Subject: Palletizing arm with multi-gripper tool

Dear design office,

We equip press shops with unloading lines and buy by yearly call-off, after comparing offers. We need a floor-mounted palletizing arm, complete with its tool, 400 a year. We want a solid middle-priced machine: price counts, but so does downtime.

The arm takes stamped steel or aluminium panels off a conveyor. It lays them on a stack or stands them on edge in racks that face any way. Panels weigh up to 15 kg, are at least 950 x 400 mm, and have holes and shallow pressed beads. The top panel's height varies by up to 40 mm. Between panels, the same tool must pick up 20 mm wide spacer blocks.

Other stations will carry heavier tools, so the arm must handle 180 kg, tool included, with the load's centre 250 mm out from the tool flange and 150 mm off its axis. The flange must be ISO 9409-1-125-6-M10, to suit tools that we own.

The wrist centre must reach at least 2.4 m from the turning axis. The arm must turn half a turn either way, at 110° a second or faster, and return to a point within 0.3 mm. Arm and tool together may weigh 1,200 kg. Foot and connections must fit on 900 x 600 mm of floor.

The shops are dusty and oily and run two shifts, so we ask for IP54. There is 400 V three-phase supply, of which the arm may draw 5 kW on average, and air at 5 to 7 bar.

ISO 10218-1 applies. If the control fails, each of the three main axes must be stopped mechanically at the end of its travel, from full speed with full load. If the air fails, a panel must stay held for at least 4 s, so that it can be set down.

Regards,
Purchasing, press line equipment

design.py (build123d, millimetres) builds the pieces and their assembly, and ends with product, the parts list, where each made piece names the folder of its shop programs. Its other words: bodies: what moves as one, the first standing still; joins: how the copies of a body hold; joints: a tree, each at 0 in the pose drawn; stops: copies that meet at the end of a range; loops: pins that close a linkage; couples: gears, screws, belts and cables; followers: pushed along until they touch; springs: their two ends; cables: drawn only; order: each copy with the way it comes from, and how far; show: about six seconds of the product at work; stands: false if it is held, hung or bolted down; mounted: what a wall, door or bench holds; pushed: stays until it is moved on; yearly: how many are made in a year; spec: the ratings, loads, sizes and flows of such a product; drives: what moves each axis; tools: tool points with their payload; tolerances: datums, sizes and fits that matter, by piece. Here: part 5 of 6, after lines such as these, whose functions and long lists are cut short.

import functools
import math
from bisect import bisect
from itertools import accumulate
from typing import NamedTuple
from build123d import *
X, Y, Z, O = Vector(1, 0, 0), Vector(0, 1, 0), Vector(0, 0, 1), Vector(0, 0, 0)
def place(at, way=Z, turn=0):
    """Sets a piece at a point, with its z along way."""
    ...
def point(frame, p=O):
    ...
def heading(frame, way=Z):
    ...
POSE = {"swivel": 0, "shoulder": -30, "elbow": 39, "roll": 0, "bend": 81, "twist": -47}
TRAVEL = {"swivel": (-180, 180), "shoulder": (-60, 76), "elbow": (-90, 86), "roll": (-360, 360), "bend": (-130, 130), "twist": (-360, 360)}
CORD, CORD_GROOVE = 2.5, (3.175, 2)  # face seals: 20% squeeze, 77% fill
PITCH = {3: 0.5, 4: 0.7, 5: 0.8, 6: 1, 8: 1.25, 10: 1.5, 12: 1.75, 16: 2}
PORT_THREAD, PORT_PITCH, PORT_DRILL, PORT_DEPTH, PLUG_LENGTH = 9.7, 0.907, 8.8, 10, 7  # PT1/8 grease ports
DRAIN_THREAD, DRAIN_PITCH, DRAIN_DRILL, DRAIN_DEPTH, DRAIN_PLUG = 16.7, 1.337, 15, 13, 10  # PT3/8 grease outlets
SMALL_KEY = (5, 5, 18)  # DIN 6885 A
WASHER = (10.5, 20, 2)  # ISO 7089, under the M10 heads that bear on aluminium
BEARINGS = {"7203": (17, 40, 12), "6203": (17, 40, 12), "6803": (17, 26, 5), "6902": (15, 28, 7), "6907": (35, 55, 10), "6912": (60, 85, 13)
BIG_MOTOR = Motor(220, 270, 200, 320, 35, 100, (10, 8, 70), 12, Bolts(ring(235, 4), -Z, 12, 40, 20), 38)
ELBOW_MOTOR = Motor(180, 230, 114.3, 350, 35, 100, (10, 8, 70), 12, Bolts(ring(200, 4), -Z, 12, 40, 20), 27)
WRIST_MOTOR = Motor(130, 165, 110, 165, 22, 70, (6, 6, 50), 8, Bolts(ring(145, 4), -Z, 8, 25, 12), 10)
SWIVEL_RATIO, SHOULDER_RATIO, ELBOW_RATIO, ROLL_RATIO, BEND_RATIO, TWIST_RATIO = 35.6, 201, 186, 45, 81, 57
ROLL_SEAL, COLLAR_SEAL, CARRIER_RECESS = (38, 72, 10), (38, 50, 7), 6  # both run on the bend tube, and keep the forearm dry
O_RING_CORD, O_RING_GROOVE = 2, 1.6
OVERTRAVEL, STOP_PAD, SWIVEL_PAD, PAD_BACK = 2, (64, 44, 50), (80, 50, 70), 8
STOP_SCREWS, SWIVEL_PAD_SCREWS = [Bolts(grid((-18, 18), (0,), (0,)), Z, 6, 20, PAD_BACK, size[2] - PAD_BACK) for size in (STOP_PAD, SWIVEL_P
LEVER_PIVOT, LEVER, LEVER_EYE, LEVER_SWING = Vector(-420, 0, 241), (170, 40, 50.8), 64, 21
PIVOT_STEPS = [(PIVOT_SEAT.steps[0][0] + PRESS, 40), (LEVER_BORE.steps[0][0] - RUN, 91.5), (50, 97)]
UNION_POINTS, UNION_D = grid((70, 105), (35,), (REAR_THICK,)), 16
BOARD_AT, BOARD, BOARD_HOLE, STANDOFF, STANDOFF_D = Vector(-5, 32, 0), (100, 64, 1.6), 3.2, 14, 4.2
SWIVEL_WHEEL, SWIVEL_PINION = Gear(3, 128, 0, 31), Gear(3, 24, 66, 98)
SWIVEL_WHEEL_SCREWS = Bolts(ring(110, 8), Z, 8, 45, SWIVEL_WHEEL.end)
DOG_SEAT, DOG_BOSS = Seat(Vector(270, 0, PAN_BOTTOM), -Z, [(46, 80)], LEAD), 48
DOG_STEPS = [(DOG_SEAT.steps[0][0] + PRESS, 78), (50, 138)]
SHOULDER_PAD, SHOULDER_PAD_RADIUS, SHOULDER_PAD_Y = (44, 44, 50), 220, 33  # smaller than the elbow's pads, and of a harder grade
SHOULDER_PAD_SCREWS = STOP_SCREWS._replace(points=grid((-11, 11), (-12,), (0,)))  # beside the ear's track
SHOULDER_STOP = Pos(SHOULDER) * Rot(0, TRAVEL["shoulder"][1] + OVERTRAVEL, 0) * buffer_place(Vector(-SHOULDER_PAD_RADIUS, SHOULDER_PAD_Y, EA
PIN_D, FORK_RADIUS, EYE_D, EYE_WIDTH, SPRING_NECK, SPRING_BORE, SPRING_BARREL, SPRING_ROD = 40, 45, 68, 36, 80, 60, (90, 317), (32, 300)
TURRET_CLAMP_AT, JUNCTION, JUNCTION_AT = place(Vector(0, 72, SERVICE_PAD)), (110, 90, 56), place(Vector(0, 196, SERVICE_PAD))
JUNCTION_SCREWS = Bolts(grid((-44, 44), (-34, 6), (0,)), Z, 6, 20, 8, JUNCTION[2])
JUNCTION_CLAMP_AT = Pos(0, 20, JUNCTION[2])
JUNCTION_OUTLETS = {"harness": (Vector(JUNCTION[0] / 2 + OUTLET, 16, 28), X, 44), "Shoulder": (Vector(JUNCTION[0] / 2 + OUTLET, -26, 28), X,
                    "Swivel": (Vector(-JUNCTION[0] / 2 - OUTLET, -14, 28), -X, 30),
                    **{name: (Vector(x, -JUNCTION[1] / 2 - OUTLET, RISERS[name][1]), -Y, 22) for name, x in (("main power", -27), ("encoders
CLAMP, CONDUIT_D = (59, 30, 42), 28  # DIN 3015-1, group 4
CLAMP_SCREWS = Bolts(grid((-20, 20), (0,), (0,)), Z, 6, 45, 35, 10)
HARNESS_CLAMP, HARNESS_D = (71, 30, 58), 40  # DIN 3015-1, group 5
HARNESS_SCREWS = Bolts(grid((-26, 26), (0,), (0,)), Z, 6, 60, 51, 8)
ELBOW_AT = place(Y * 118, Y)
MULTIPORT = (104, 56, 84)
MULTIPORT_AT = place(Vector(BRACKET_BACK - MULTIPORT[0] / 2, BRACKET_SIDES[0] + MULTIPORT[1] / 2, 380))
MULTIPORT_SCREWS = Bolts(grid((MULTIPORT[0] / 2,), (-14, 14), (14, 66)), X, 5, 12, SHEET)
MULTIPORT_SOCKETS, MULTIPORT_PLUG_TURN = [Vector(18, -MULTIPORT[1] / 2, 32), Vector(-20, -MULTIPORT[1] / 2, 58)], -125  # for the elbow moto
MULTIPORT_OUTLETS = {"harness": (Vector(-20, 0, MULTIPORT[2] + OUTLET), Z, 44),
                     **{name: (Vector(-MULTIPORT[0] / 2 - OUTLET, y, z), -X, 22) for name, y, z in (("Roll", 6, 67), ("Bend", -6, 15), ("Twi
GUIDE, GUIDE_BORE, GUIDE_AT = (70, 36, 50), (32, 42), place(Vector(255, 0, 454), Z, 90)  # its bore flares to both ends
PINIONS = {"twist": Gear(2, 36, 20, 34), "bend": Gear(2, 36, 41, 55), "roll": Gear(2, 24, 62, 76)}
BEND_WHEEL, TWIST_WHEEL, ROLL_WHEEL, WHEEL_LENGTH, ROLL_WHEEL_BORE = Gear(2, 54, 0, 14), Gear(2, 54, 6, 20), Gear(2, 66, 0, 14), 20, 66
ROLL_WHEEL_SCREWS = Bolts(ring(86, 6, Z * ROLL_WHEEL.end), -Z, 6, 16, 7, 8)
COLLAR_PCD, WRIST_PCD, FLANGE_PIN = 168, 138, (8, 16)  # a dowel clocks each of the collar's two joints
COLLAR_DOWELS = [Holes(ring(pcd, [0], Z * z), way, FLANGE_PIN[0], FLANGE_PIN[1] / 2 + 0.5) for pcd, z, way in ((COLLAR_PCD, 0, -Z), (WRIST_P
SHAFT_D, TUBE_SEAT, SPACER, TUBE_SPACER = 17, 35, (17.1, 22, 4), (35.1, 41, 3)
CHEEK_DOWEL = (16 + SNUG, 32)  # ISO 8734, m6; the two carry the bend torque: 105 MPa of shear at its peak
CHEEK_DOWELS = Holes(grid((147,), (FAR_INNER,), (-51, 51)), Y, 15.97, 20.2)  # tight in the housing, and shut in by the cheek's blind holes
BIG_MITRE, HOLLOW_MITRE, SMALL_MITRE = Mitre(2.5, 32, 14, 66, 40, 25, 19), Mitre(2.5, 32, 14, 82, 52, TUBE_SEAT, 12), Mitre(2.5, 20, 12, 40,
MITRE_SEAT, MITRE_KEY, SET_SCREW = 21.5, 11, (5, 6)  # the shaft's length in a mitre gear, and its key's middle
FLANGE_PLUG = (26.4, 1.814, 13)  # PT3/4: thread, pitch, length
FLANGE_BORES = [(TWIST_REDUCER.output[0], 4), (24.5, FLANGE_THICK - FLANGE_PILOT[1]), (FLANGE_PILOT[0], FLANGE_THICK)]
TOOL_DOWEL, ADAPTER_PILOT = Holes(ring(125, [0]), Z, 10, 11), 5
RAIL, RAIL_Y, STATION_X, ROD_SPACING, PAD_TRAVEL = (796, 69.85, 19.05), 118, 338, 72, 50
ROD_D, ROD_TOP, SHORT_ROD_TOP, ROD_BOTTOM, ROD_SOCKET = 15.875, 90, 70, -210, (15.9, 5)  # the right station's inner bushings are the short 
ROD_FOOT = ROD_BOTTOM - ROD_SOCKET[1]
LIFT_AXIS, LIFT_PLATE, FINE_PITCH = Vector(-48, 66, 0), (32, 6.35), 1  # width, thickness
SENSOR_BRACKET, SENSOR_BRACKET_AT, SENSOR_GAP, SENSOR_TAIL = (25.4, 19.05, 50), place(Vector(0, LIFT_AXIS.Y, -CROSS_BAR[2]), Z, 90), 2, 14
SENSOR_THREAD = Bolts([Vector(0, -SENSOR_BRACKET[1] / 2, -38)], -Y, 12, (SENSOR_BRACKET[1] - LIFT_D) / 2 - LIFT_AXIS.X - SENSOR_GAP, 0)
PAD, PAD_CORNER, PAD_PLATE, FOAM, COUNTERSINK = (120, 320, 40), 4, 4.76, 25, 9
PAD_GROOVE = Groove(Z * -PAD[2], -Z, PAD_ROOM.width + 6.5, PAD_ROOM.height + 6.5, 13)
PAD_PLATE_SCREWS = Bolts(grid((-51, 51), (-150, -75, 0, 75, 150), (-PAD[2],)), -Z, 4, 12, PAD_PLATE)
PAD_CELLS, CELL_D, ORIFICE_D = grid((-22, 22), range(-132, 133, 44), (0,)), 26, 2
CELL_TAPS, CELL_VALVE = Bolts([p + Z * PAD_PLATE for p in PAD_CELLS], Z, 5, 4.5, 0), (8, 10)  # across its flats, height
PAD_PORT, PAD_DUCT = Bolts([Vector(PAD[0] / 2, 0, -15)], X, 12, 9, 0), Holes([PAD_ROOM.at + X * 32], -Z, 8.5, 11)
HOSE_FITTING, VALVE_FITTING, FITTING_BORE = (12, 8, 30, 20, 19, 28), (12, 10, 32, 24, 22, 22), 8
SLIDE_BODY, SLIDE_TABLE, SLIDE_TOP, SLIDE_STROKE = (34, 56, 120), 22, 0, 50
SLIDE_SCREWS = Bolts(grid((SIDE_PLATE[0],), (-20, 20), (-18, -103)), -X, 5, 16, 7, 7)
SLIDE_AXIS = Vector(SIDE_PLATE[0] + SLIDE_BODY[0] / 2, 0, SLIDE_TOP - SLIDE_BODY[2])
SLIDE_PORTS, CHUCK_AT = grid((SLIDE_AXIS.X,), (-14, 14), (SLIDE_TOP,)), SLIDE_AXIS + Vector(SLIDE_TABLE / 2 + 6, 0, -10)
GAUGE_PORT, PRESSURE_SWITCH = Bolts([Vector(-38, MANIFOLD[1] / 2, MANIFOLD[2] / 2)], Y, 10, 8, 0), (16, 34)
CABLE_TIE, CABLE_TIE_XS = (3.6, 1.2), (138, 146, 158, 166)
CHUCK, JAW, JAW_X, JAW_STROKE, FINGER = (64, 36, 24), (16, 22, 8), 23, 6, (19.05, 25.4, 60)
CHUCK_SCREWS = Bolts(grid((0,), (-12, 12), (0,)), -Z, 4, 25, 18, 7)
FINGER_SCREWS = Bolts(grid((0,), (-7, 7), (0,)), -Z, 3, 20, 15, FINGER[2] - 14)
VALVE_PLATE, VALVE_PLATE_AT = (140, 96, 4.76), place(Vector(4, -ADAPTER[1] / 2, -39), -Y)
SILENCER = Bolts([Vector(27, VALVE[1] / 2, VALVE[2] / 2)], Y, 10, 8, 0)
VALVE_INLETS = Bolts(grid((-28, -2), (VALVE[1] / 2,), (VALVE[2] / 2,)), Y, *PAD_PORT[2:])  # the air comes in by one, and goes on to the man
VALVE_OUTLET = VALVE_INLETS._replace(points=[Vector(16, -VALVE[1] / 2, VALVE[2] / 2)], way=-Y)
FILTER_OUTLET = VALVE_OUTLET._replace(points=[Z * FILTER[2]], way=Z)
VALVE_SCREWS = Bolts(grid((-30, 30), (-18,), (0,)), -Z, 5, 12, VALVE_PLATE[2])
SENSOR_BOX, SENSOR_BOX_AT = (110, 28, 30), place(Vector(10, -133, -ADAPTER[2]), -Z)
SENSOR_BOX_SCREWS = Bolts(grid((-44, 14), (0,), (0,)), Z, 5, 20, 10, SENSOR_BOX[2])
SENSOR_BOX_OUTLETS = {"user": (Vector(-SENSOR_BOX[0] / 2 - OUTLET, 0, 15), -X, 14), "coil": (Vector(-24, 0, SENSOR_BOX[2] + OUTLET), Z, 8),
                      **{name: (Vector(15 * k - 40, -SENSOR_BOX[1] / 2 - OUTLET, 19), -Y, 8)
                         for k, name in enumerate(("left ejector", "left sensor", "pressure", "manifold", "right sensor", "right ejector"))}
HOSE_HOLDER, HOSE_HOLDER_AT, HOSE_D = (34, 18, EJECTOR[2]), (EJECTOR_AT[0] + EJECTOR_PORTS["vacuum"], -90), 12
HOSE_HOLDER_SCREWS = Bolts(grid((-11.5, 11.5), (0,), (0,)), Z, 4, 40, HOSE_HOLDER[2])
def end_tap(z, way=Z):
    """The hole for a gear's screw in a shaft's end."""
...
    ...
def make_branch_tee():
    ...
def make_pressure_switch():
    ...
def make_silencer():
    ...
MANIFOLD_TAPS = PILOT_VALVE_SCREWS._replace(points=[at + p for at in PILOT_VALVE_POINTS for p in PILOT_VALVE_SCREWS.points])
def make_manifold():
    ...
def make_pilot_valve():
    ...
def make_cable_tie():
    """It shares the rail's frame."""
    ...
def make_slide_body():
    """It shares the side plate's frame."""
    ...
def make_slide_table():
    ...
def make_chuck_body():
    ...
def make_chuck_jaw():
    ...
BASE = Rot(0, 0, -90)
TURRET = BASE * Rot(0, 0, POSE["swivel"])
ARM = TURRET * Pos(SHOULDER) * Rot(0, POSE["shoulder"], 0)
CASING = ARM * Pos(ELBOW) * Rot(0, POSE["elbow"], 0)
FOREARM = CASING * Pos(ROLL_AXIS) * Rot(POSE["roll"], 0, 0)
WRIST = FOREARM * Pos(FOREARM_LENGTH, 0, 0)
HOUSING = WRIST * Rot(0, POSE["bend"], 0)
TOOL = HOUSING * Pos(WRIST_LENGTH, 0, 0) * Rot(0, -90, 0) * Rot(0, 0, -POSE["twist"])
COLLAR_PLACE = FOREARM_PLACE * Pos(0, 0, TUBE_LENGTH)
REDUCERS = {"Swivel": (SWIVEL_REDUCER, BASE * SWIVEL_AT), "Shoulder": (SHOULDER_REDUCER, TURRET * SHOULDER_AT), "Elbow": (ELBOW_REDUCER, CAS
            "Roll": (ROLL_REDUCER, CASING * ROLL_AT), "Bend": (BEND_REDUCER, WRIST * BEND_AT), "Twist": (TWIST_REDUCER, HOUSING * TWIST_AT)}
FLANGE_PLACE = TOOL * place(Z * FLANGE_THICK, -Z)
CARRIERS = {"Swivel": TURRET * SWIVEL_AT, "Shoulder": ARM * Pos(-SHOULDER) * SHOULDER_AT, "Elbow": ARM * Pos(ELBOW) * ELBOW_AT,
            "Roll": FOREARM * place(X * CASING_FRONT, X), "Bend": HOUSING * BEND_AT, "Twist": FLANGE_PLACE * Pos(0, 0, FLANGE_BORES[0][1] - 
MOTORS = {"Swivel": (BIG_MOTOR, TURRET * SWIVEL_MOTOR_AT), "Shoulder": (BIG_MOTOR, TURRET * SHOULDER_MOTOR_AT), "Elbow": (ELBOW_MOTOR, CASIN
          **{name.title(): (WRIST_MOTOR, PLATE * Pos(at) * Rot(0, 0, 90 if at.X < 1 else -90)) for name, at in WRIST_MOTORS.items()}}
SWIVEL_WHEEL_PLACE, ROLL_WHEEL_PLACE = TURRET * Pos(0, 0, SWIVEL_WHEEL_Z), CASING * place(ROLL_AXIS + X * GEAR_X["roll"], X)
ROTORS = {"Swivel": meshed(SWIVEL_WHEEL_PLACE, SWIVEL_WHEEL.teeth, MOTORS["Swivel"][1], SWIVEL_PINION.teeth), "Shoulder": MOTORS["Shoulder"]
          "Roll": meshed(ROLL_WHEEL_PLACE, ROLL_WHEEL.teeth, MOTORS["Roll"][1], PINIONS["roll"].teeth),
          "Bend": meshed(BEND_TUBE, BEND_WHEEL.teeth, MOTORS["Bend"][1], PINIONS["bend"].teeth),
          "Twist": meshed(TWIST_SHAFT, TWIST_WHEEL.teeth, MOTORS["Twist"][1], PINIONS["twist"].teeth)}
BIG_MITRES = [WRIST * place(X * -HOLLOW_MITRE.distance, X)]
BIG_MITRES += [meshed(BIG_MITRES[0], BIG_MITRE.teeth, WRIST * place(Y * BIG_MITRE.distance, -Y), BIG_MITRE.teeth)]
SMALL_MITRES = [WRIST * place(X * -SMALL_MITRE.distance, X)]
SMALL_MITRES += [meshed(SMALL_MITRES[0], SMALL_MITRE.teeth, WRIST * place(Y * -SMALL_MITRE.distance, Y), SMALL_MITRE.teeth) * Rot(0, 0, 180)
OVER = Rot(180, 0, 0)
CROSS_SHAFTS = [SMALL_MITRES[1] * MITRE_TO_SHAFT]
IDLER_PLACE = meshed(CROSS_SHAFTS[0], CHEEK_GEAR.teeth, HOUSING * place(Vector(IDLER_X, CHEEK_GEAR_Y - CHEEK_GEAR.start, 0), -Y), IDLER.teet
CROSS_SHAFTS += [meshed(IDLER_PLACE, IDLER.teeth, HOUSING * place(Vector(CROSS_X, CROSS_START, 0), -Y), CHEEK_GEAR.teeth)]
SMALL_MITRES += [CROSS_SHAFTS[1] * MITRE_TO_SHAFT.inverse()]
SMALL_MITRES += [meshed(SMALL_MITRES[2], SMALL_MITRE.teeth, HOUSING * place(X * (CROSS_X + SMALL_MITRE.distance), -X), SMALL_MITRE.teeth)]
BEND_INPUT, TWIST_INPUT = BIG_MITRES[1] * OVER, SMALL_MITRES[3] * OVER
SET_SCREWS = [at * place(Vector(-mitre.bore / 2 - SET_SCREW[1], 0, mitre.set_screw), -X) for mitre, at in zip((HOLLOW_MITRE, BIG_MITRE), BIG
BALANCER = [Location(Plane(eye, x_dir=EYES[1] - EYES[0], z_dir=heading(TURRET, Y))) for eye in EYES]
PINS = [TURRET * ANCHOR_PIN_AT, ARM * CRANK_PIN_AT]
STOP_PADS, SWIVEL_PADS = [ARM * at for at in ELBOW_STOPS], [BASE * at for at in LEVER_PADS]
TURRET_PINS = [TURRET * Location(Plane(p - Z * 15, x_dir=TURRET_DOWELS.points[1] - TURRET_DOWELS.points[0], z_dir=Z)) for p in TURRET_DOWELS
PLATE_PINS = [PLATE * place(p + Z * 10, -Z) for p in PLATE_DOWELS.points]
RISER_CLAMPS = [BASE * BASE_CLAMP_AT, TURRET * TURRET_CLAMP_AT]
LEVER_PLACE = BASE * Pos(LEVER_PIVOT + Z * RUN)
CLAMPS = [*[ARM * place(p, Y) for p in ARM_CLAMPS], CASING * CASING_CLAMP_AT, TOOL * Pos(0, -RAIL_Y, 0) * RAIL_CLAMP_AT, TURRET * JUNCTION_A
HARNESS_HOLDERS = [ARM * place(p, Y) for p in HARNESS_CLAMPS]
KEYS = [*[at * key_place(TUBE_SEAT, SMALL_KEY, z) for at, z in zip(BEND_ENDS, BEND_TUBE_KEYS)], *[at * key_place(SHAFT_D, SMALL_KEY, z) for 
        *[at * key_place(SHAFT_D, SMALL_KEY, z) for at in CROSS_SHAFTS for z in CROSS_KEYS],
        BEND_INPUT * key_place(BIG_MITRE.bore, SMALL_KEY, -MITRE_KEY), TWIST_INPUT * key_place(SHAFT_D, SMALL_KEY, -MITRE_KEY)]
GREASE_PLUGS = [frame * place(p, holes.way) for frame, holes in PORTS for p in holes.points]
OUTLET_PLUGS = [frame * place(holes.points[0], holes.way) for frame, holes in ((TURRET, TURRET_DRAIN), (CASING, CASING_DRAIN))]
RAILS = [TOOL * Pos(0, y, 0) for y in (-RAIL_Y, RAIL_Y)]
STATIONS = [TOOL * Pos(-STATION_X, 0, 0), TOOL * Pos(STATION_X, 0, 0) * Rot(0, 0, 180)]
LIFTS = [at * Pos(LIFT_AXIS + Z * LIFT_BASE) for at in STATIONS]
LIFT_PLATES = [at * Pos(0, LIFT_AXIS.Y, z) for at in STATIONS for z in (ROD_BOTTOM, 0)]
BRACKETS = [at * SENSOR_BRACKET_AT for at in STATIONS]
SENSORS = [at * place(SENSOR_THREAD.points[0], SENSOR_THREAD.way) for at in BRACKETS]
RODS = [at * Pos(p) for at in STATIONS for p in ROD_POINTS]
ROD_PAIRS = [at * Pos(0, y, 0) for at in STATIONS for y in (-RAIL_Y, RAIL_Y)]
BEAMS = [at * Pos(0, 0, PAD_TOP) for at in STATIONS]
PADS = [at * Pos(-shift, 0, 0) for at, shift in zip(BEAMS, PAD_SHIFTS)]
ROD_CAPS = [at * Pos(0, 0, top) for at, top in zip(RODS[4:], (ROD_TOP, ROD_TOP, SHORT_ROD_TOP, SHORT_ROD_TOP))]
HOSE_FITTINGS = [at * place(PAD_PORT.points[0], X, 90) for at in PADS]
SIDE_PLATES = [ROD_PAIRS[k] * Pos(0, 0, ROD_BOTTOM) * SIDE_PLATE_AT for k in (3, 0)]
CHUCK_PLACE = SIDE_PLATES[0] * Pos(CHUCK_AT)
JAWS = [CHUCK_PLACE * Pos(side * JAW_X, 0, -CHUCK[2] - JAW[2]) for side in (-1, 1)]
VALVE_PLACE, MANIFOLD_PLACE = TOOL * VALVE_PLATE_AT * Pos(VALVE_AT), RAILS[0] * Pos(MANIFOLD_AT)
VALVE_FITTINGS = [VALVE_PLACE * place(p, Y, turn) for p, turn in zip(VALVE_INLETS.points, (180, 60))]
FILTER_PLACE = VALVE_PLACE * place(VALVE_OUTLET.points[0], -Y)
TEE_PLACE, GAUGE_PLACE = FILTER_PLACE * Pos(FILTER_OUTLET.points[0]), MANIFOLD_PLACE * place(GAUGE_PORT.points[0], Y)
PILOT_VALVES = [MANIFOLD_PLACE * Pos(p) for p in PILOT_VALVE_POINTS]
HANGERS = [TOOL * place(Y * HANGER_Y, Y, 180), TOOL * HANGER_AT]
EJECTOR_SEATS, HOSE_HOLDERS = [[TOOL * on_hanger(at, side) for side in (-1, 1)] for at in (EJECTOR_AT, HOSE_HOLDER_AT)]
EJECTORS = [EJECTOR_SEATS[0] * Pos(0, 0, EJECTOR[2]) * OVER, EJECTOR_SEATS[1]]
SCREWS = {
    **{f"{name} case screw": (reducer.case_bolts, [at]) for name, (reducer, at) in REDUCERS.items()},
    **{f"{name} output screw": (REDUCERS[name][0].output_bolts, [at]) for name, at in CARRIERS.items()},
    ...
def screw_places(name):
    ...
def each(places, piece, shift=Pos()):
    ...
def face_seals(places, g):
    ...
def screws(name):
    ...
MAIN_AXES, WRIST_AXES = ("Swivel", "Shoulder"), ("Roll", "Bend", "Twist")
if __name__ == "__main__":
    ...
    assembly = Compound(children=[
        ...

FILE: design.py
        *each([HOUSING * place(p - Y * 20, Y) for p in CHEEK_DOWELS.points], make_dowel(*CHEEK_DOWEL)),  # Cheek dowel
        *each(GREASE_PLUGS, make_grease_plug()),  # Grease plug
        *each(OUTLET_PLUGS, make_outlet_plug()),  # Outlet plug
        FLANGE_PLACE * Pos(0, 0, FLANGE_BORES[1][1]) * make_flange_plug(),  # Flange plug-1
        *each([COLLAR_PLACE * Pos(holes.points[0] - Z * (FLANGE_PIN[1] / 2)) for holes in COLLAR_DOWELS], make_dowel(*FLANGE_PIN)),  # Collar dowel
        *each(screw_places("Roll output screw"), make_washer(*WASHER), OVER),  # Roll output washer
        *each(screw_places("Collar screw"), make_washer(*WASHER), OVER),  # Collar washer
        TURRET_PINS[0] * make_dowel(12, 30),  # Turret dowel-1
        TURRET_PINS[1] * make_diamond_pin(12, 30),  # Turret diamond pin-1
        PLATE_PINS[0] * make_dowel(8, 20),  # Plate dowel-1
        PLATE_PINS[1] * make_diamond_pin(8, 20),  # Plate diamond pin-1
        TOOL * Pos(TOOL_DOWEL.points[0] - Z * 10) * make_diamond_pin(10, 20),  # Tool diamond pin-1

        *each(STOP_PADS, make_stop_pad(STOP_PAD, STOP_SCREWS)),  # Stop pad
        TURRET * SHOULDER_STOP * make_stop_pad(SHOULDER_PAD, SHOULDER_PAD_SCREWS),  # Forward stop pad-1
        TURRET * make_shoulder_buffer(),  # Shoulder buffer-1
        *each(SWIVEL_PADS, make_stop_pad(SWIVEL_PAD, SWIVEL_PAD_SCREWS)),  # Swivel stop pad
        *each(PINS, make_balancer_pin()),  # Balancer pin
        TURRET * place(DOG_SEAT.at + Z * DOG_STEPS[0][1], -Z) * make_stop_dog(),  # Stop dog-1
        LEVER_PLACE * make_stop_lever(),  # Stop lever-1
        BASE * Pos(LEVER_PIVOT - Z * PIVOT_STEPS[0][1]) * make_pivot_pin(),  # Pivot pin-1
        BALANCER[0] * make_balancer_barrel(),  # Balancer barrel-1
        BALANCER[1] * make_balancer_rod(),  # Balancer rod-1
        TURRET * JUNCTION_AT * make_connector_block(JUNCTION, JUNCTION_SCREWS, JUNCTION_OUTLETS.values(), [CLAMP_SCREWS.at(JUNCTION_CLAMP_AT)]),  # Turret connector-1
        *each(RISER_CLAMPS, make_riser_clamp()),  # Riser clamp
        CASING * make_connector_bracket(),  # Connector bracket-1
        CASING * MULTIPORT_AT * make_connector_block(MULTIPORT, None, MULTIPORT_OUTLETS.values(), [MULTIPORT_SCREWS], MULTIPORT_SOCKETS),  # Casing connector-1
        *each(CLAMPS, make_hose_clamp(CLAMP, CONDUIT_D, CLAMP_SCREWS)),  # Conduit holder
        CASING * GUIDE_AT * make_conduit_guide(),  # Conduit guide-1
        *each(HARNESS_HOLDERS, make_hose_clamp(HARNESS_CLAMP, HARNESS_D, HARNESS_SCREWS)),  # Harness holder
        TOOL * make_adapter_plate(),  # Adapter plate-1
        *each(RAILS, make_rail()),  # Rail
        *each(STATIONS, make_cross_bar()),  # Cross bar
        *each(BRACKETS, make_sensor_bracket()),  # Sensor bracket
        *each(SENSORS, make_contact_sensor()),  # Contact sensor
        *each(RODS[:6], make_linear_bushing(ROD_TOP)),  # Linear bushing
        *each(RODS[6:], make_linear_bushing(SHORT_ROD_TOP)),  # Short bushing
        *each(RODS[:6], make_guide_rod(), Pos(0, 0, ROD_FOOT)),  # Guide rod
        *each(RODS[6:], make_short_guide_rod(), Pos(0, 0, ROD_FOOT)),  # Short guide rod
        *each(ROD_CAPS, make_rod_cap()),  # Rod cap
        *each(RODS, make_pad_spring(), Pos(0, 0, ROD_BOTTOM)),  # Pad spring
        *each(ROD_PAIRS[:2], make_tie_plate(), Pos(0, 0, ROD_TOP)),  # Tie plate
        *each(ROD_PAIRS, make_rod_bar(), Pos(0, 0, ROD_BOTTOM)),  # Rod bar
        *each(BEAMS, make_pad_beam()),  # Pad beam
        *each(LIFT_PLATES, make_lift_plate()),  # Lift plate
        *each(LIFTS, make_lift_barrel()),  # Lift barrel
        *each(LIFTS, make_lift_rod()),  # Lift rod
        *each(PADS, make_suction_body()),  # Suction body
        *face_seals(PADS, PAD_GROOVE),  # Pad O-ring
        *each(PADS, make_orifice_plate(), Pos(0, 0, -PAD[2] - PAD_PLATE)),  # Orifice plate
        *each([at * Pos(p) for at in PADS for p in PAD_CELLS], make_cell_valve(), Pos(0, 0, -PAD[2])),  # Cell valve
        *each(PADS, make_foam_face(), Pos(0, 0, -PAD[2] - PAD_PLATE - FOAM)),  # Foam face
        *each(HOSE_FITTINGS, make_elbow_fitting(HOSE_FITTING)),  # Hose fitting
        SIDE_PLATES[0] * make_side_plate(),  # Side plate-1
        SIDE_PLATES[1] * make_guard_plate(),  # Guard plate-1
        MANIFOLD_PLACE * make_manifold(),  # Manifold-1
        *each(PILOT_VALVES, make_pilot_valve()),  # Pilot valve
        GAUGE_PLACE * make_pressure_switch(),  # Pressure switch-1
        *each([RAILS[0] * Pos(x, 0, 0) for x in CABLE_TIE_XS], make_cable_tie()),  # Cable tie
        SIDE_PLATES[0] * make_slide_body(),  # Air slide body-1
        SIDE_PLATES[0] * make_slide_table(),  # Air slide table-1
        CHUCK_PLACE * make_chuck_body(),  # Air gripper body-1
        *each(JAWS, make_chuck_jaw()),  # Air gripper jaw
        *each(JAWS, make_finger()),  # Finger
        TOOL * VALVE_PLATE_AT * make_valve_plate(),  # Valve plate-1
        VALVE_PLACE * make_vacuum_valve(),  # Vacuum valve-1
        VALVE_PLACE * make_valve_coil(),  # Valve coil-1
        *each(VALVE_FITTINGS, make_elbow_fitting(VALVE_FITTING)),  # Valve fitting
        FILTER_PLACE * make_air_filter(),  # Air filter-1
        TEE_PLACE * make_branch_tee(),  # Branch tee-1
        TOOL * SENSOR_BOX_AT * make_connector_block(SENSOR_BOX, SENSOR_BOX_SCREWS, SENSOR_BOX_OUTLETS.values()),  # Sensor box-1
        VALVE_PLACE * place(SILENCER.points[0], Y) * make_silencer(),  # Silencer-1
        *each(HANGERS, make_ejector_hanger()),  # Ejector hanger
        *each(EJECTORS, make_ejector()),  # Ejector
        *each(EJECTORS, make_vacuum_switch()),  # Vacuum switch
        *each(HOSE_HOLDERS, make_hose_clamp(HOSE_HOLDER, HOSE_D, HOSE_HOLDER_SCREWS)),  # Hose holder
        *each(screw_places("Orifice plate screw"), make_countersunk_screw()),  # Orifice plate screw
        *screws("Swivel case screw"),  # Swivel case screw
        *screws("Shoulder case screw"),  # Shoulder case screw
        *screws("Elbow case screw"),  # Elbow case screw
        *screws("Roll case screw"),  # Roll case screw
        *screws("Bend case screw"),  # Bend case screw
        *screws("Twist case screw"),  # Twist case screw
        *screws("Swivel output screw"),  # Swivel output screw
        *screws("Shoulder output screw"),  # Shoulder output screw
        *screws("Elbow output screw"),  # Elbow output screw
        *screws("Roll output screw"),  # Roll output screw
        *screws("Bend output screw"),  # Bend output screw
        *screws("Twist output screw"),  # Twist output screw
        *screws("Swivel motor screw"),  # Swivel motor screw
        *screws("Shoulder motor screw"),  # Shoulder motor screw
        *screws("Elbow motor screw"),  # Elbow motor screw
        *screws("Roll motor screw"),  # Roll motor screw
        *screws("Bend motor screw"),  # Bend motor screw
        *screws("Twist motor screw"),  # Twist motor screw
        *screws("Rear screw"),  # Rear screw
        *screws("Front screw"),  # Front screw
        *screws("Inlet screw"),  # Inlet screw
        *screws("Board screw"),  # Board screw
        *screws("Strap screw"),  # Strap screw
        *screws("Earth screw"),  # Earth screw
        *screws("Base earth screw"),  # Base earth screw
        *screws("Input screw"),  # Input screw
        *screws("Harness screw"),  # Harness screw
        *screws("Bracket screw"),  # Bracket screw
        *screws("Swivel wheel screw"),  # Swivel wheel screw
        *screws("Swivel pinion screw"),  # Swivel pinion screw
        *screws("Turret screw"),  # Turret screw
        *screws("Pan screw"),  # Pan screw
        *screws("Junction screw"),  # Junction screw
        *screws("Stop screw"),  # Stop screw
        *screws("Forward stop screw"),  # Forward stop screw
        *screws("Buffer screw"),  # Buffer screw
        *screws("Connector bracket screw"),  # Connector bracket screw
        *screws("Swivel stop screw"),  # Swivel stop screw
        *screws("Riser screw"),  # Riser screw
        *screws("Pin screw"),  # Pin screw
        *screws("Arm cover screw"),  # Arm cover screw
        *screws("Clamp screw"),  # Clamp screw
        *screws("Plate screw"),  # Plate screw
        *screws("Panel screw"),  # Panel screw
        *screws("Multiport screw"),  # Multiport screw
        *screws("Roll wheel screw"),  # Roll wheel screw
        *screws("Pinion screw"),  # Pinion screw
        *screws("Gear screw"),  # Gear screw
        *screws("Guide screw"),  # Guide screw
        *screws("Collar screw"),  # Collar screw
        *screws("Wrist screw"),  # Wrist screw
        *screws("Cover screw"),  # Cover screw
        *screws("Cheek screw"),  # Cheek screw
        *screws("Tool screw"),  # Tool screw
        *screws("Rail screw"),  # Rail screw
        *screws("Cross bar screw"),  # Cross bar screw
        *screws("Bushing screw"),  # Bushing screw
        *screws("Tie screw"),  # Tie screw
        *screws("Rod screw"),  # Rod screw
        *screws("Pad screw"),  # Pad screw
        *screws("Side plate screw"),  # Side plate screw
        *screws("Slide screw"),  # Slide screw
        *screws("Chuck screw"),  # Chuck screw
        *screws("Finger screw"),  # Finger screw
        *screws("Valve plate screw"),  # Valve plate screw
        *screws("Valve screw"),  # Valve screw
        *screws("Ejector screw"),  # Ejector screw
        *screws("Rod cap screw"),  # Rod cap screw
        *screws("Lift plate screw"),  # Lift plate screw
        *screws("Lift screw"),  # Lift screw
        *screws("Hanger screw"),  # Hanger screw
        *screws("Hose holder screw"),  # Hose holder screw
        *screws("Sensor box screw"),  # Sensor box screw
        *screws("Manifold screw"),  # Manifold screw
        *screws("Pilot valve screw"),  # Pilot valve screw
    ])


# ---- The product ------------------------------------------------------------------------------------------------------
BLUE, BLACK, CAP_BLUE, SILVER, STEEL = "#14309c paint", "#1b1b1e paint", "#2f78b4 paint", "aluminium", "steel"
TEMPERED_STEEL, PLATE_ALLOY, CAST_ALLOY = "alloy steel 42CrMo4", "aluminium 6061-T6", "aluminium A356"
MADE = {
    ("ductile iron", BLUE): ["Base", "Gear pan", "Turret", "Lower arm", "Wrist body", "Tilting housing", "Drive cheek"],
    (CAST_ALLOY, BLUE): ["Elbow casing", "Motor plate", "Forearm", "Wrist collar", "Gear cover"],
    ("mild steel S235", BLUE): ["Connector plate"],
    (TEMPERED_STEEL, BLUE): ["Stop lever"],
    ("steel DC01", BLUE): ["Front cover", "Arm cover", "User panel"],
    ("steel DC01", "grey paint"): ["Connector bracket"],
    ("TPU", "#b5a62c plastic"): ["Shoulder buffer"],
    ("galvanised steel DX51D", "zinc steel"): ["Battery strap"],
    (TEMPERED_STEEL, STEEL): ["Swivel pinion", "Roll pinion", "Bend pinion", "Twist pinion", "Roll wheel", "Bend wheel", "Twist wheel", "Cheek gear", "Idler", "Swivel wheel",
                              "Bend tube", "Bend rear end", "Bend front end", "Twist shaft", "Twist rear end", "Twist front end", "Cross shaft", "Idler pin", "Balancer pin", "Stop dog",
                              "Pivot pin", "Swivel pinion washer", "Pinion washer", "Gear washer"],
    ("steel C45", STEEL): ["Cable sleeve", "Spacer", "Swivel spacer", "Tube spacer", "Distance sleeve"],
    ("steel C45", "blackened steel"): ["Tool flange"],
    ("FR4", "green plastic"): ["Encoder board"],
    (PLATE_ALLOY, SILVER): ["Adapter plate", "Rail", "Cross bar", "Tie plate", "Rod bar", "Pad beam", "Orifice plate", "Side plate", "Valve plate", "Sensor bracket",
                            "Rod cap", "Lift plate", "Guard plate", "Ejector hanger"],
    (PLATE_ALLOY, "#26262a anodised aluminium"): ["Suction body"],
    ("hardened shaft steel", "chrome"): ["Guide rod", "Short guide rod"],
    ("stainless steel 304", "stainless steel"): ["Pad spring"],
    ("foam", "black foam"): ["Foam face", "Battery pad"],
    ("acetal (POM)", "white plastic"): ["Finger"],
}
# reducer ratio, rated and peak torque in N m, degrees a second; each torque is at most the lesser of the reducer's and the geared motor's
RATINGS = {"Swivel": (SWIVEL_RATIO, 3100, 7800, 125), "Shoulder": (SHOULDER_RATIO, 4900, 12250, 115), "Elbow": (ELBOW_RATIO, 4480, 11000, 125),
           "Roll": (ROLL_RATIO, 1000, 2450, 182), "Bend": (BEND_RATIO, 1000, 2450, 175), "Twist": (TWIST_RATIO, 618, 1500, 265)}
# the reducers' own rated torque, and the tilt that their main bearings allow, in N m; the rated load tilts the roll's with 3100 at rest, and with 8450 at the elbow's peak torque
REDUCER_RATINGS = {"Swivel": (3136, 20580), "Shoulder": (4900, 11000), "Elbow": (4900, 11000), "Roll": (1176, 8820), "Bend": (1000, 2700), "Twist": (618, 2000)}
MOTOR_NAMES = {"Main": "AC servo motor 400 V 5.5 kW 35 N m, 220 frame, 4000 rpm, with oil seal, 24 V brake and absolute encoder",
               "Elbow": "AC servo motor 400 V 4.4 kW 28.4 N m, 180 frame, 4000 rpm, with oil seal, 24 V brake and absolute encoder",
               "Wrist": "AC servo motor 400 V 1.8 kW 11.5 N m, 130 frame, 4000 rpm, with oil seal, 24 V brake and absolute encoder"}
MOTOR_COPIES = {"Swivel": ("Main", 1), "Shoulder": ("Main", 2), "Elbow": ("Elbow", 1), "Roll": ("Wrist", 1), "Bend": ("Wrist", 2), "Twist": ("Wrist", 3)}


def bought(name, finish=STEEL, grams=None, material="steel", threads=(), **more):
    return {"bought": name, "finish": finish, "material": material, **({"grams": round(grams)} if grams else {}), **({"threads": list(threads)} if threads else {}), **more}


def tapped(bolts, pitch=None, depth=None):
    return [{"male": False, "d": bolts.size, "pitch": pitch or PITCH[bolts.size], "from": p, "to": p - bolts.way * (depth or bolts.thread)} for p in bolts.points]


def threaded(d, pitch, start, end, male=True):
    return [{"male": male, "d": d, "pitch": pitch, "from": Z * start, "to": Z * end}]


def reducer_pieces(name):
    reducer, ratio, (rated, tilt) = REDUCERS[name][0], RATINGS[name][0], REDUCER_RATINGS[name]
    unit, grams = f"cycloidal reducer {reducer.flange[0]} mm, {rated} N m, {ratio}:1, with main bearings for {tilt} N m of tilt", 1000 * reducer.kg
    wheel_screws = {"Swivel": SWIVEL_WHEEL_SCREWS, "Roll": ROLL_WHEEL_SCREWS, "Twist": end_tap(-MITRE_SEAT, -Z)}.get(name)
    return {f"{name} reducer case": bought(unit, BLUE, 0.36 * grams), f"{name} carrier": bought(unit, STEEL, 0.5 * grams, threads=tapped(reducer.output_bolts)),
            f"{name} main bearing": bought(unit, "chrome"), f"{name} main seal": bought(unit, "black rubber", material="rubber NBR"),
            f"{name} input": bought(unit, STEEL, 0.04 * grams, threads=tapped(wheel_screws) if wheel_screws else ()),
            **({f"{name} input bearing": bought(unit, "chrome")} if reducer.input_bearings else {}),
            f"{name} O-ring": bought(f"ORING {reducer.spigot[0] + 1}x{O_RING_CORD}", "black rubber", material="rubber NBR")}


def bearing_name(name):
    sizes = "{} x {} x {}".format(*BEARINGS[name])
    if name.startswith("7"):
        return f"angular-contact ball bearing {name} B, open, one of a matched pair, {sizes}"
    return f"BEARING {name}" if BEARINGS[name][0] <= 25 else f"ball bearing {name}-2RS, {sizes}"


def mitre_piece(mitre, bores):
    threads = tapped(set_screw_hole(mitre), depth=(mitre.hub - mitre.bore) / 2) if mitre.set_screw else ()
    return bought(f"case-hardened and ground mitre bevel gear, module {mitre.module}, {mitre.teeth} teeth, bored {bores} to order", threads=threads)


def motor_pieces(kind, motor):
    unit, grams = MOTOR_NAMES[kind], 1000 * motor.kg
    return {f"{kind} motor stator": bought(unit, BLACK, 0.6 * grams), f"{kind} motor rotor": bought(unit, STEEL, 0.25 * grams, threads=tapped(rotor_end(motor))),
            f"{kind} motor brake": bought(unit, "zinc steel", 0.13 * grams), f"{kind} motor encoder": bought(unit, "black plastic", 120, "PBT-GF30")}


GAS_SPRING, AIR_SLIDE = "nitrogen gas spring, pulling, 12.2 MPa, 25 kN rising to 39 kN over 185 stroke, with needle-bearing eyes and charging valve", "pneumatic guided cylinder with slide table, bore 20, stroke 50"
AIR_GRIPPER, LIFT_CYLINDER = "pneumatic parallel gripper cylinder, bore 20, stroke 12", "round pneumatic cylinder, bore 32, stroke 50, with rubber bumpers, floating joint, throttle fitting and breather"
VACUUM_VALVE = "double-solenoid 3/2 air valve 24 V 4 W, with two supply ports M12 x 1"
EJECTOR_UNIT = "multi-stage vacuum ejector, 350 l/min, with non-return valve, 24 V blow-off valve (normally closed) and 24 V vacuum switch"
FITTING_THREAD = threaded(PAD_PORT.size, FINE_PITCH, 0, -PAD_PORT.length)
PIECES = {
    **{name: {"folder": name.lower().replace(" ", "_"), "material": material, "finish": finish} for (material, finish), names in MADE.items() for name in names},
    **{piece: entry for name in REDUCERS for piece, entry in reducer_pieces(name).items()},
    **motor_pieces("Main", BIG_MOTOR), **motor_pieces("Elbow", ELBOW_MOTOR), **motor_pieces("Wrist", WRIST_MOTOR),
    "Swivel motor cap": bought(MOTOR_NAMES["Main"], BLACK, 500, "aluminium"), "Shoulder motor cap": bought(MOTOR_NAMES["Main"], CAP_BLUE, 500, "aluminium"),
    "Elbow motor cap": bought(MOTOR_NAMES["Elbow"], CAP_BLUE, 450, "aluminium"), "Wrist motor cap": bought(MOTOR_NAMES["Wrist"], BLACK, 120, "aluminium"),
    **{f"Bearing {name} {side}": bought(bearing_name(name), "chrome") for name in BEARINGS for side in ("inner", "outer")},
    **{name: {"bought": f"ISO4762 M{bolts.size}x{bolts.length}"} for name, (bolts, _) in SCREWS.items()},
    "Orifice plate screw": {"bought": f"ISO10642 M4x{PAD_PLATE_SCREWS.length}"},
    "Hollow mitre gear": mitre_piece(HOLLOW_MITRE, "35 and 40"), "Large mitre gear": mitre_piece(BIG_MITRE, 25), "Small mitre gear": mitre_piece(SMALL_MITRE, SHAFT_D),
    "Set screw": {"bought": "ISO4026 M{}x{}".format(*SET_SCREW)}, "Cheek dowel": bought("hardened dowel pin ISO 8734 16 m6 x 32"),
    **{name: bought(f"circlip DIN {size}", "blackened steel", material="spring steel", flexible=True) for name, size in (
        ("Circlip", "472 40 x 1.75"), ("Collar circlip", "472 55 x 2"), ("Idler circlip", "471 17 x 1"), ("Twist wheel circlip", "471 17 x 1"), ("Bend wheel circlip", "471 35 x 1.5"))},
    **{name: bought("radial shaft seal {} x {} x {}".format(*size), "black rubber", material="rubber FKM") for name, size in (("Roll seal", ROLL_SEAL), ("Collar seal", COLLAR_SEAL))},
    "Wrist seal": bought("radial shaft seal 70 x 85 x 8", "black rubber", material="rubber NBR"),
    **{f"{name} O-ring": bought(f"O-ring {bore} x {CORD}", "black rubber", material="rubber NBR") for name, bore in (("Rear", 255), ("Front", 155), ("Pad", 230))},
    "Key": bought("parallel key DIN 6885 A {} x {} x {}".format(*SMALL_KEY)), "Roll output washer": {"bought": "ISO7089 M10", "finish": BLUE}, "Collar washer": {"bought": "ISO7089 M10", "finish": BLUE},
    "Turret dowel": {"bought": "ISO2338 12x30"}, "Plate dowel": {"bought": "ISO2338 8x20"}, "Collar dowel": {"bought": "ISO2338 {}x{}".format(*FLANGE_PIN)},
    **{f"{name} diamond pin": bought(f"hardened locating pin with collar and diamond head, {size}") for name, size in (("Turret", "12 m6 x 30"), ("Plate", "8 m6 x 20"), ("Tool", "10 m6 x 20"))},
    "Sleeve seal": bought("radial shaft seal 75 x 100 x 10", "black rubber", material="rubber NBR"), "Input seal": bought("radial shaft seal 55 x 72 x 8", "black rubber", material="rubber FKM"),
    "Grease plug": bought("hexagon socket taper plug PT1/8", "zinc steel", threads=threaded(PORT_THREAD, PORT_PITCH, 0, -PLUG_LENGTH)),
    "Outlet plug": bought("hexagon socket taper plug PT3/8", BLUE, threads=threaded(DRAIN_THREAD, DRAIN_PITCH, 0, -DRAIN_PLUG)),
    "Flange plug": bought("hexagon socket taper plug PT3/4", "zinc steel", threads=threaded(*FLANGE_PLUG[:2], 0, -FLANGE_PLUG[2])),
    **{name: bought("emergency stop buffer, hard urethane on a steel back, {} x {} x {}, {} kJ".format(*size, energy), finish, grams, "TPU") for name, size, energy, finish, grams in (
        ("Stop pad", STOP_PAD, 2.5, "black plastic", 300), ("Forward stop pad", SHOULDER_PAD, 2.5, "black plastic", 210), ("Swivel stop pad", SWIVEL_PAD, 5.3, "black plastic", 530))},
    "Balancer barrel": bought(GAS_SPRING, BLUE), "Balancer rod": bought(GAS_SPRING, "chrome"),
    "Motor plug": bought("keyed circular elbow plug, size 24, 500 V 46 A", "zinc steel", 110, "aluminium"),
    "Inlet connector": bought("heavy-duty modular connector, size 24 B, 500 V 70 A, keyed", "grey paint", 450, "aluminium"),
    "Turret connector": bought("sealed multi-port connector block, six keyed sockets, 500 V 46 A, with tapped lid", BLACK, 900, "aluminium", tapped(CLAMP_SCREWS.at(JUNCTION_CLAMP_AT))),
    "Riser clamp": bought("stacked strain-relief clamp for six cables and hoses, 10 to 16 mm", "black plastic", material="PA6"),
    "Casing connector": bought("sealed multi-port connector block, six keyed sockets, 500 V 46 A, with tapped end", "grey paint", 700, "aluminium", tapped(MULTIPORT_SCREWS)),
    "Bulkhead union": bought("bulkhead union M16 x 1.5, bore 12, for air or fieldbus tube", "nickel", material="brass", threads=threaded(UNION_D, 1.5, 0, -16)),
    "Union nut": bought("lock nut M16 x 1.5", "nickel", material="brass", threads=threaded(UNION_D, 1.5, 0, 5, male=False)),
    "Standoff": {"bought": f"STANDOFF M3x{STANDOFF}"}, "Earth lug": bought("ring terminal M5, 4 mm2", "tin", material="copper"),
    "Battery pack": bought("lithium battery pack 3.6 V 2 Ah, primary, with fuse, leads and plug", "#7a2a8c plastic", 22, "PVC"),
    "Conduit holder": bought("two-screw conduit holder DIN 3015-1, group 4, 28 mm", "black plastic", material="PA6"),
    "Harness holder": bought("two-screw conduit holder DIN 3015-1, group 5, 40 mm", "black plastic", material="PA6"),
    "Conduit guide": bought("sliding guide for 28 mm conduit, with flared bore", "black plastic", material="acetal (POM)"),
    "Linear bushing": bought("flanged linear ball bushing unit, 5/8 inch, 36 x 98", "chrome", 420),
    "Short bushing": bought("flanged linear ball bushing unit, 5/8 inch, 36 x 78", "chrome", 340),
    "Lift barrel": bought(LIFT_CYLINDER, SILVER, 220, "aluminium", tapped(LIFT_TAPS[0])), "Lift rod": bought(LIFT_CYLINDER, "chrome", 200, threads=tapped(LIFT_TAPS[1])),
    "Contact sensor": bought("inductive sensor M12 x 1, 4 mm on all metals, 24 V, PNP, with lock nut", "nickel", 30, "brass", threaded(SENSOR_THREAD.size, FINE_PITCH, 0, -SENSOR_THREAD.length)),
    "Hose fitting": bought("push-in swivel elbow M12 x 1 for 12 mm vacuum tube", "black plastic", 25, "PBT-GF30", FITTING_THREAD),
    "Valve fitting": bought("push-in banjo elbow M12 x 1 for 12 mm tube, with reducer for 8 mm", "white plastic", 30, "PBT-GF30", FITTING_THREAD),
    "Branch tee": bought("push-in swivel branch tee M12 x 1 for 10 mm tube", "white plastic", 35, "PBT-GF30", FITTING_THREAD),
    "Air filter": bought("in-line air filter M12 x 1, 5 micron", "#6b4f3c plastic", 70, "PC", FITTING_THREAD + tapped(FILTER_OUTLET, FINE_PITCH)),
    "Cell valve": bought("vacuum check valve M5, ball seat, self-closing", "nickel", 3, "brass", threaded(CELL_TAPS.size, PITCH[CELL_TAPS.size], 0, -CELL_TAPS.length)),
    "Ejector": bought(EJECTOR_UNIT, "#26262e plastic", 360, "PBT-GF30"), "Vacuum switch": bought(EJECTOR_UNIT, "#303034 plastic", 60, "PBT-GF30"),
    "Hose holder": bought("two-screw holder for 12 mm tube", "black plastic", material="PA6"),
    "Vacuum valve": bought(VACUUM_VALVE, "#e4e2d6 paint", 380, "aluminium", tapped(VALVE_SCREWS) + [t for bolts in (SILENCER, VALVE_INLETS, VALVE_OUTLET) for t in tapped(bolts, FINE_PITCH)]),
    "Valve coil": bought(VACUUM_VALVE, "black plastic", 110, "PBT-GF30"),
    "Sensor box": bought("sealed sensor and actuator box, seven keyed sockets, 24 V 2 A", "black plastic", 120, "PBT-GF30"),
    "Silencer": bought("sintered silencer M10 x 1", "brass", 30, "brass", threaded(SILENCER.size, FINE_PITCH, 0, -SILENCER.length)),
    "Manifold": bought("valve manifold, four stations, with push-in ports for 8 mm tube, exhaust throttles and one plug", "#3a3a40 paint", 240, "aluminium", tapped(MANIFOLD_TAPS) + tapped(GAUGE_PORT, FINE_PITCH)),
    "Pilot valve": bought("plug-in double-solenoid 5/2 air valve 24 V 1 W", "white plastic", 45, "PBT-GF30"),
    "Pressure switch": bought("pressure switch M10 x 1, 1 to 10 bar, 24 V", "nickel", 40, "brass", threaded(GAUGE_PORT.size, FINE_PITCH, 0, -GAUGE_PORT.length)),
    "Cable tie": bought("cable tie 3.6 x 250", "black plastic", material="PA6", flexible=True),
    "Air slide body": bought(AIR_SLIDE, SILVER, 620, "aluminium", tapped(SLIDE_SCREWS)), "Air slide table": bought(AIR_SLIDE, SILVER, 480, "aluminium", tapped(CHUCK_SCREWS.at(Pos(CHUCK_AT)))),
    "Air gripper body": bought(AIR_GRIPPER, SILVER, 190, "aluminium"), "Air gripper jaw": bought(AIR_GRIPPER, STEEL, 25, threads=tapped(FINGER_SCREWS)),
}
PIECES["Sensor bracket"]["threads"] = tapped(SENSOR_THREAD, FINE_PITCH, SENSOR_BRACKET[1])
PIECES["Suction body"]["threads"] = tapped(PAD_PORT, FINE_PITCH)
for painted in ("Swivel case", "Roll case", "Roll output", "Bend case", "Bend output", "Twist case", "Collar", "Wrist", "Cover", "Cheek", "Arm cover", "Turret"):
    PIECES[f"{painted} screw"]["finish"] = BLUE


def copies(name, *numbers):
    """Names of copies; of a screw, all of them if no numbers are given."""
    return [f"{name}-{k}" for k in numbers or range(1, len(screw_places(name)) + 1)]


def share(name, count, part):
    """The copies of a piece that belong to the first, second, ... group of count."""
    return copies(name, *range(part * count + 1, (part + 1) * count + 1))


def ones(*names):
    return [f"{name}-1" for name in names]


def reducer_fixed(name):
    return [*ones(f"{name} reducer case", f"{name} main seal"), *copies(f"{name} main bearing", 1, 2)]


def case_side(name):
    return [*reducer_fixed(name), f"{name} O-ring-1", *copies(f"{name} case screw")]


def carrier_unit(name):
    return [f"{name} carrier-1", *(copies(f"{name} input bearing", 1, 2) if REDUCERS[name][0].input_bearings else ())]


def output_side(name):
    return [*carrier_unit(name), *copies(f"{name} output screw")]


def washers(name):
    return [copy.replace("screw", "washer") for copy in copies(name)] if SCREWS[name][0].washer else []


def motor_part(name, part):
    kind, number = MOTOR_COPIES[name]
    return f"{name} motor cap-1" if (kind, part) == ("Main", "cap") else f"{kind} motor {part}-{number}"


def motor_fixed(name):
    return [motor_part(name, part) for part in ("stator", "brake", "encoder", "cap")]


def motor_plugs(name):
    return share("Motor plug", 2, list(MOTORS).index(name))


def motor_side(name):
    return [*motor_fixed(name), *motor_plugs(name), *copies(f"{name} motor screw")]


GUIDE_RODS = share("Guide rod", 6, 0) + share("Short guide rod", 2, 0)


def pad_side(k):
    counts = {"Rod bar": 2, "Rod screw": 4, "Pad beam": 1, "Pad screw": 2, "Lift barrel": 1, "Lift plate screw": 2, "Suction body": 1,
              "Orifice plate": 1, "Orifice plate screw": len(PAD_PLATE_SCREWS.points), "Foam face": 1, "Hose fitting": 1, "Pad O-ring": 1, "Cell valve": len(PAD_CELLS)}
    return [*GUIDE_RODS[4 * k:4 * k + 4], *[copy for name, count in counts.items() for copy in share(name, count, k)],
            f"Lift plate-{2 * k + 1}", f"Lift screw-{2 * k + 1}", *share("Side plate screw", 2, 1 - k)]


CABLE_TIES, CONNECTOR_PLUGS = share("Cable tie", len(CABLE_TIE_XS), 0), share("Motor plug", 2, len(MOTORS))
BODIES = {
    "base": ["Base-1"],

    "turret": [*ones("Turret", "Gear pan", "Turret connector", "Sleeve seal", "Input seal", "Bearing 6818 outer", "Outlet plug", "Balancer pin", "Stop dog"), *copies("Pin screw", 1, 2),
               *output_side("Swivel"), *case_side("Shoulder"), *motor_side("Swivel"), *motor_side("Shoulder"), *copies("Turret screw"), *copies("Pan screw"), *copies("Junction screw"),
               *ones("Turret dowel", "Turret diamond pin", "Forward stop pad", "Shoulder buffer"), *copies("Forward stop screw"), *copies("Buffer screw"), *copies("Grease plug", 1, 2),
               "Riser clamp-2", *copies("Riser screw", 3, 4), "Conduit holder-5", *copies("Clamp screw", 9, 10)],
    "lower arm": [*ones("Lower arm", "Arm cover"), *copies("Stop pad", 1, 2), "Balancer pin-2", *copies("Pin screw", 3, 4), *output_side("Shoulder"), *output_side("Elbow"),
                  *copies("Arm cover screw"), *copies("Stop screw"), *copies("Grease plug", 3, 4, 5, 6), *copies("Conduit holder", 1, 2), *share("Clamp screw", 4, 0),
                  *copies("Harness holder", 1, 2), *copies("Harness screw")],
    "elbow casing": [*ones("Elbow casing", "Motor plate", "User panel", "Casing connector", "Conduit guide", "Bearing 6902 outer"), "Input seal-2", "Conduit holder-3", *case_side("Elbow"), *case_side("Roll"),
                     *[copy for name in ("Elbow", *WRIST_AXES) for copy in motor_side(name)], *copies("Plate screw"), *copies("Panel screw"), *copies("Multiport screw"), *copies("Guide screw"),
                     *ones("Plate dowel", "Plate diamond pin", "Connector bracket"), *copies("Connector bracket screw"), *CONNECTOR_PLUGS,
                     *copies("Clamp screw", 5, 6), *copies("Grease plug", 7, 8, 9, 10), "Outlet plug-2", "Bulkhead union-3", "Union nut-3"],
    "forearm": [*ones("Forearm", "Wrist collar", "Wrist body", "Bearing 6912 inner", "Circlip", "Collar circlip", "Roll seal", "Collar seal"), "Bearing 6907 outer-2", *copies("Bearing 7203 outer", 1, 2),
                *output_side("Roll"), *case_side("Bend"), *copies("Collar screw"), *copies("Wrist screw"), *washers("Roll output screw"), *washers("Collar screw"), *copies("Collar dowel", 1, 2), "Grease plug-14"],
    "wrist": [*ones("Tilting housing", "Drive cheek", "Gear cover", "Bearing 6912 outer", "Idler pin", "Idler circlip", "Wrist seal"), *copies("Cheek dowel", 1, 2),
              "Circlip-2", "Bearing 6203 inner-2", *copies("Bearing 7203 outer", 3, 4),
              *output_side("Bend"), *case_side("Twist"), *copies("Cover screw"), *copies("Cheek screw"), *copies("Grease plug", 11, 12, 15)],
    "tool": [*ones("Tool flange", "Flange plug", "Tool diamond pin", "Adapter plate", "Valve plate", "Vacuum valve", "Valve coil", "Silencer", "Air filter", "Branch tee"),
             *ones("Manifold", "Pressure switch", "Sensor box"), *share("Pilot valve", 4, 0), *output_side("Twist"), "Conduit holder-4", *copies("Clamp screw", 7, 8), *CABLE_TIES,
             *[copy for name in ("Rail", "Cross bar", "Sensor bracket", "Contact sensor", "Ejector", "Vacuum switch", "Ejector hanger", "Hose holder", "Valve fitting", "Short bushing", "Lift rod")
               for copy in copies(name, 1, 2)], *share("Linear bushing", 6, 0), *share("Pad spring", 8, 0), *copies("Lift plate", 2, 4), *copies("Lift screw", 2, 4),
             *[copy for name in ("Tool", "Rail", "Cross bar", "Bracket", "Bushing", "Valve plate", "Valve", "Ejector", "Hanger", "Hose holder", "Sensor box", "Manifold", "Pilot valve")
               for copy in copies(f"{name} screw")]],
    "left pad": [*pad_side(0), *copies("Tie plate", 1, 2), *copies("Tie screw"), "Guard plate-1"],
    "right pad": [*pad_side(1), *share("Rod cap", 4, 0), *copies("Rod cap screw"), "Side plate-1", "Air slide body-1", *copies("Slide screw")],
    "air slide": [*ones("Air slide table", "Air gripper body"), *copies("Chuck screw")],
    **{name: [f"Air gripper jaw-{k + 1}", f"Finger-{k + 1}", *share("Finger screw", 2, k)] for k, name in enumerate(("inner finger", "outer finger"))},
    "balancer barrel": ["Balancer barrel-1"], "balancer rod": ["Balancer rod-1"], "stop lever": ["Stop lever-1"],
    "swivel wheel": [*ones("Swivel input", "Swivel wheel", "Swivel spacer", "Bearing 6818 inner"), *copies("Swivel wheel screw")],
    "swivel rotor": [motor_part("Swivel", "rotor"), *ones("Swivel pinion", "Swivel pinion washer", "Swivel pinion screw")],
    "shoulder rotor": [motor_part("Shoulder", "rotor"), "Shoulder input-1", "Input screw-1"], "elbow rotor": [motor_part("Elbow", "rotor"), "Elbow input-1", "Input screw-2"],
    **{f"{name.lower()} rotor": [motor_part(name, "rotor"), f"{name} pinion-1", f"Pinion washer-{k}", f"Pinion screw-{k}"] for k, name in enumerate(WRIST_AXES, 1)},
    "roll wheel": [*ones("Roll input", "Roll wheel", "Bearing 6907 outer"), *copies("Roll wheel screw")],
    "bend tube": [*ones("Bend tube", "Bend rear end", "Bend front end", "Bend wheel", "Bend wheel circlip", "Hollow mitre gear", "Set screw", "Bearing 6203 outer", "Bearing 6803 outer"), "Circlip-3",
                  *copies("Bearing 6907 inner", 1, 2), *copies("Tube spacer", 1, 2), *copies("Key", 1, 2)],
    "bend input": ["Bend input-1", "Large mitre gear-1", "Key-9", "Set screw-2"],
    "twist shaft": [*ones("Twist shaft", "Twist rear end", "Twist front end", "Twist wheel", "Twist wheel circlip", "Small mitre gear", "Gear washer", "Gear screw", "Distance sleeve"),
                    *ones("Bearing 6902 inner", "Bearing 6803 inner", "Bearing 6203 inner"), *copies("Key", 3, 4), "Spacer-3"],
    **{name: [f"Cross shaft-{k}", f"Cheek gear-{k}", f"Small mitre gear-{k + 1}", f"Spacer-{k}", *copies("Gear washer", k + 1, k + 4), *copies("Gear screw", k + 1, k + 4),
              *share("Bearing 7203 inner", 2, k - 1), *share("Key", 2, k + 1)] for k, name in enumerate(("first cross shaft", "second cross shaft"), 1)},
    "idler": ["Idler-1", "Bearing 6203 outer-2"], "twist input": ["Twist input-1", "Small mitre gear-4", "Key-10", "Gear washer-4", "Gear screw-4"],
}


def joint(name, on, moves, frame, way=Z, kind="hinge", travel=None):
    travel = [end - POSE[name] for end in TRAVEL[name]] if name in TRAVEL else travel
    return {"name": name, "type": kind, "on": on, "moves": moves, "at": point(frame), "axis": heading(frame, way), **({"range": travel} if travel else {})}


def spinner(name, on, frame):
    return joint(name, on, name, frame)


JOINTS = [
    joint("swivel", "base", "turret", CARRIERS["Swivel"]), joint("shoulder", "turret", "lower arm", ARM, Y), joint("elbow", "lower arm", "elbow casing", CASING * Pos(ELBOW_AT.position), Y),
    joint("roll", "elbow casing", "forearm", CARRIERS["Roll"]), joint("bend", "forearm", "wrist", WRIST, Y), joint("twist", "wrist", "tool", CARRIERS["Twist"]),
    *[spinner(f"{name.lower()} rotor", "turret" if name in MAIN_AXES else "elbow casing", at) for name, at in ROTORS.items()],
    spinner("swivel wheel", "turret", SWIVEL_WHEEL_PLACE), spinner("roll wheel", "elbow casing", ROLL_WHEEL_PLACE),
    spinner("bend tube", "forearm", BIG_MITRES[0]), spinner("bend input", "forearm", BEND_INPUT), spinner("twist shaft", "forearm", SMALL_MITRES[0]),
    spinner("first cross shaft", "forearm", CROSS_SHAFTS[0]), spinner("idler", "wrist", IDLER_PLACE), spinner("second cross shaft", "wrist", CROSS_SHAFTS[1]),
    spinner("twist input", "wrist", TWIST_INPUT), joint("stop lever", "base", "stop lever", LEVER_PLACE, travel=[-LEVER_SWING, LEVER_SWING]),
    spinner("balancer barrel", "turret", BALANCER[0]), joint("balancer rod", "balancer barrel", "balancer rod", BALANCER[1] * Pos(0, 0, EYE_WIDTH / 2), X, "slide"),
    joint("left pad", "tool", "left pad", STATIONS[0], Z, "slide", [0, PAD_TRAVEL]), joint("right pad", "tool", "right pad", STATIONS[1], Z, "slide", [0, PAD_TRAVEL]),
    joint("air slide", "right pad", "air slide", SIDE_PLATES[0] * Pos(SLIDE_AXIS), -Z, "slide", [0, SLIDE_STROKE]),
    joint("inner finger", "air slide", "inner finger", JAWS[0], X, "slide", [0, JAW_STROKE]), joint("outer finger", "air slide", "outer finger", JAWS[1], -X, "slide", [0, JAW_STROKE]),
]


def couple(follows, drive, ratio, follower, driver, **more):
    return {"follows": follows, "drive": drive, "ratio": ratio, "between": [follower, driver], **more}


def reduction(name, follows, ratio, output="carrier"):
    return couple(follows, name.lower(), ratio, f"{name} input-1", f"{name} {output}-1", unit=True)


COUPLES = [
    reduction("Swivel", "swivel wheel", SWIVEL_RATIO), couple("swivel rotor", "swivel wheel", SWIVEL_WHEEL.teeth / SWIVEL_PINION.teeth, "Swivel pinion-1", "Swivel wheel-1"),
    reduction("Shoulder", "shoulder rotor", SHOULDER_RATIO), reduction("Elbow", "elbow rotor", -ELBOW_RATIO),
    reduction("Roll", "roll wheel", ROLL_RATIO), couple("roll rotor", "roll wheel", -ROLL_WHEEL.teeth / PINIONS["roll"].teeth, "Roll pinion-1", "Roll wheel-1"),
    reduction("Bend", "bend input", BEND_RATIO), couple("bend tube", "bend input", 1, "Hollow mitre gear-1", "Large mitre gear-1"),
    couple("bend rotor", "bend tube", -BEND_WHEEL.teeth / PINIONS["bend"].teeth, "Bend pinion-1", "Bend wheel-1"),
    reduction("Twist", "twist input", TWIST_RATIO), couple("second cross shaft", "twist input", -1, "Small mitre gear-3", "Small mitre gear-4"),
    couple("idler", "second cross shaft", -1, "Idler-1", "Cheek gear-2"), couple("first cross shaft", "idler", -1, "Cheek gear-1", "Idler-1"),
    couple("twist shaft", "first cross shaft", 1, "Small mitre gear-1", "Small mitre gear-2"),
    couple("twist rotor", "twist shaft", -TWIST_WHEEL.teeth / PINIONS["twist"].teeth, "Twist pinion-1", "Twist wheel-1"),
]


def put(names, frame=None, way=Z, travel=120, **more):
    return {"put": [names] if isinstance(names, str) else list(names), **({"from": heading(frame, way), "travel": travel} if frame else {}), **more}


def group(name, *steps):
    return {"group": name, "steps": list(steps)}


def screw_in(name, part=None):
    """Drives the screws of one kind, or those of one of its patterns."""
    bolts, frames = SCREWS[name]
    return put(copies(name) if part is None else share(name, len(bolts.points), part), frames[part or 0], bolts.way, bolts.length + 2)


def screw_in_sideways(name):
    """Screws that stand between two flanges of the forearm come in from the side, each after its washer."""
    steps = []
    for copy, at in zip(washers(name) + copies(name), 2 * screw_places(name)):
        across = point(FOREARM.inverse(), at.position)
        steps.append(put(copy, path=[heading(at, Z * (SCREWS[name][0].length + 2)), heading(FOREARM, Vector(0, across.Y, across.Z) * 2)]))
    return steps


def bearing(name, k):
    return [f"Bearing {name} inner-{k}", f"Bearing {name} outer-{k}"]


def key_in(k):
    return put(f"Key-{k}", KEYS[k - 1], travel=5)


def set_screw_in(k):
    return put(f"Set screw-{k}", SET_SCREWS[k - 1], travel=10)
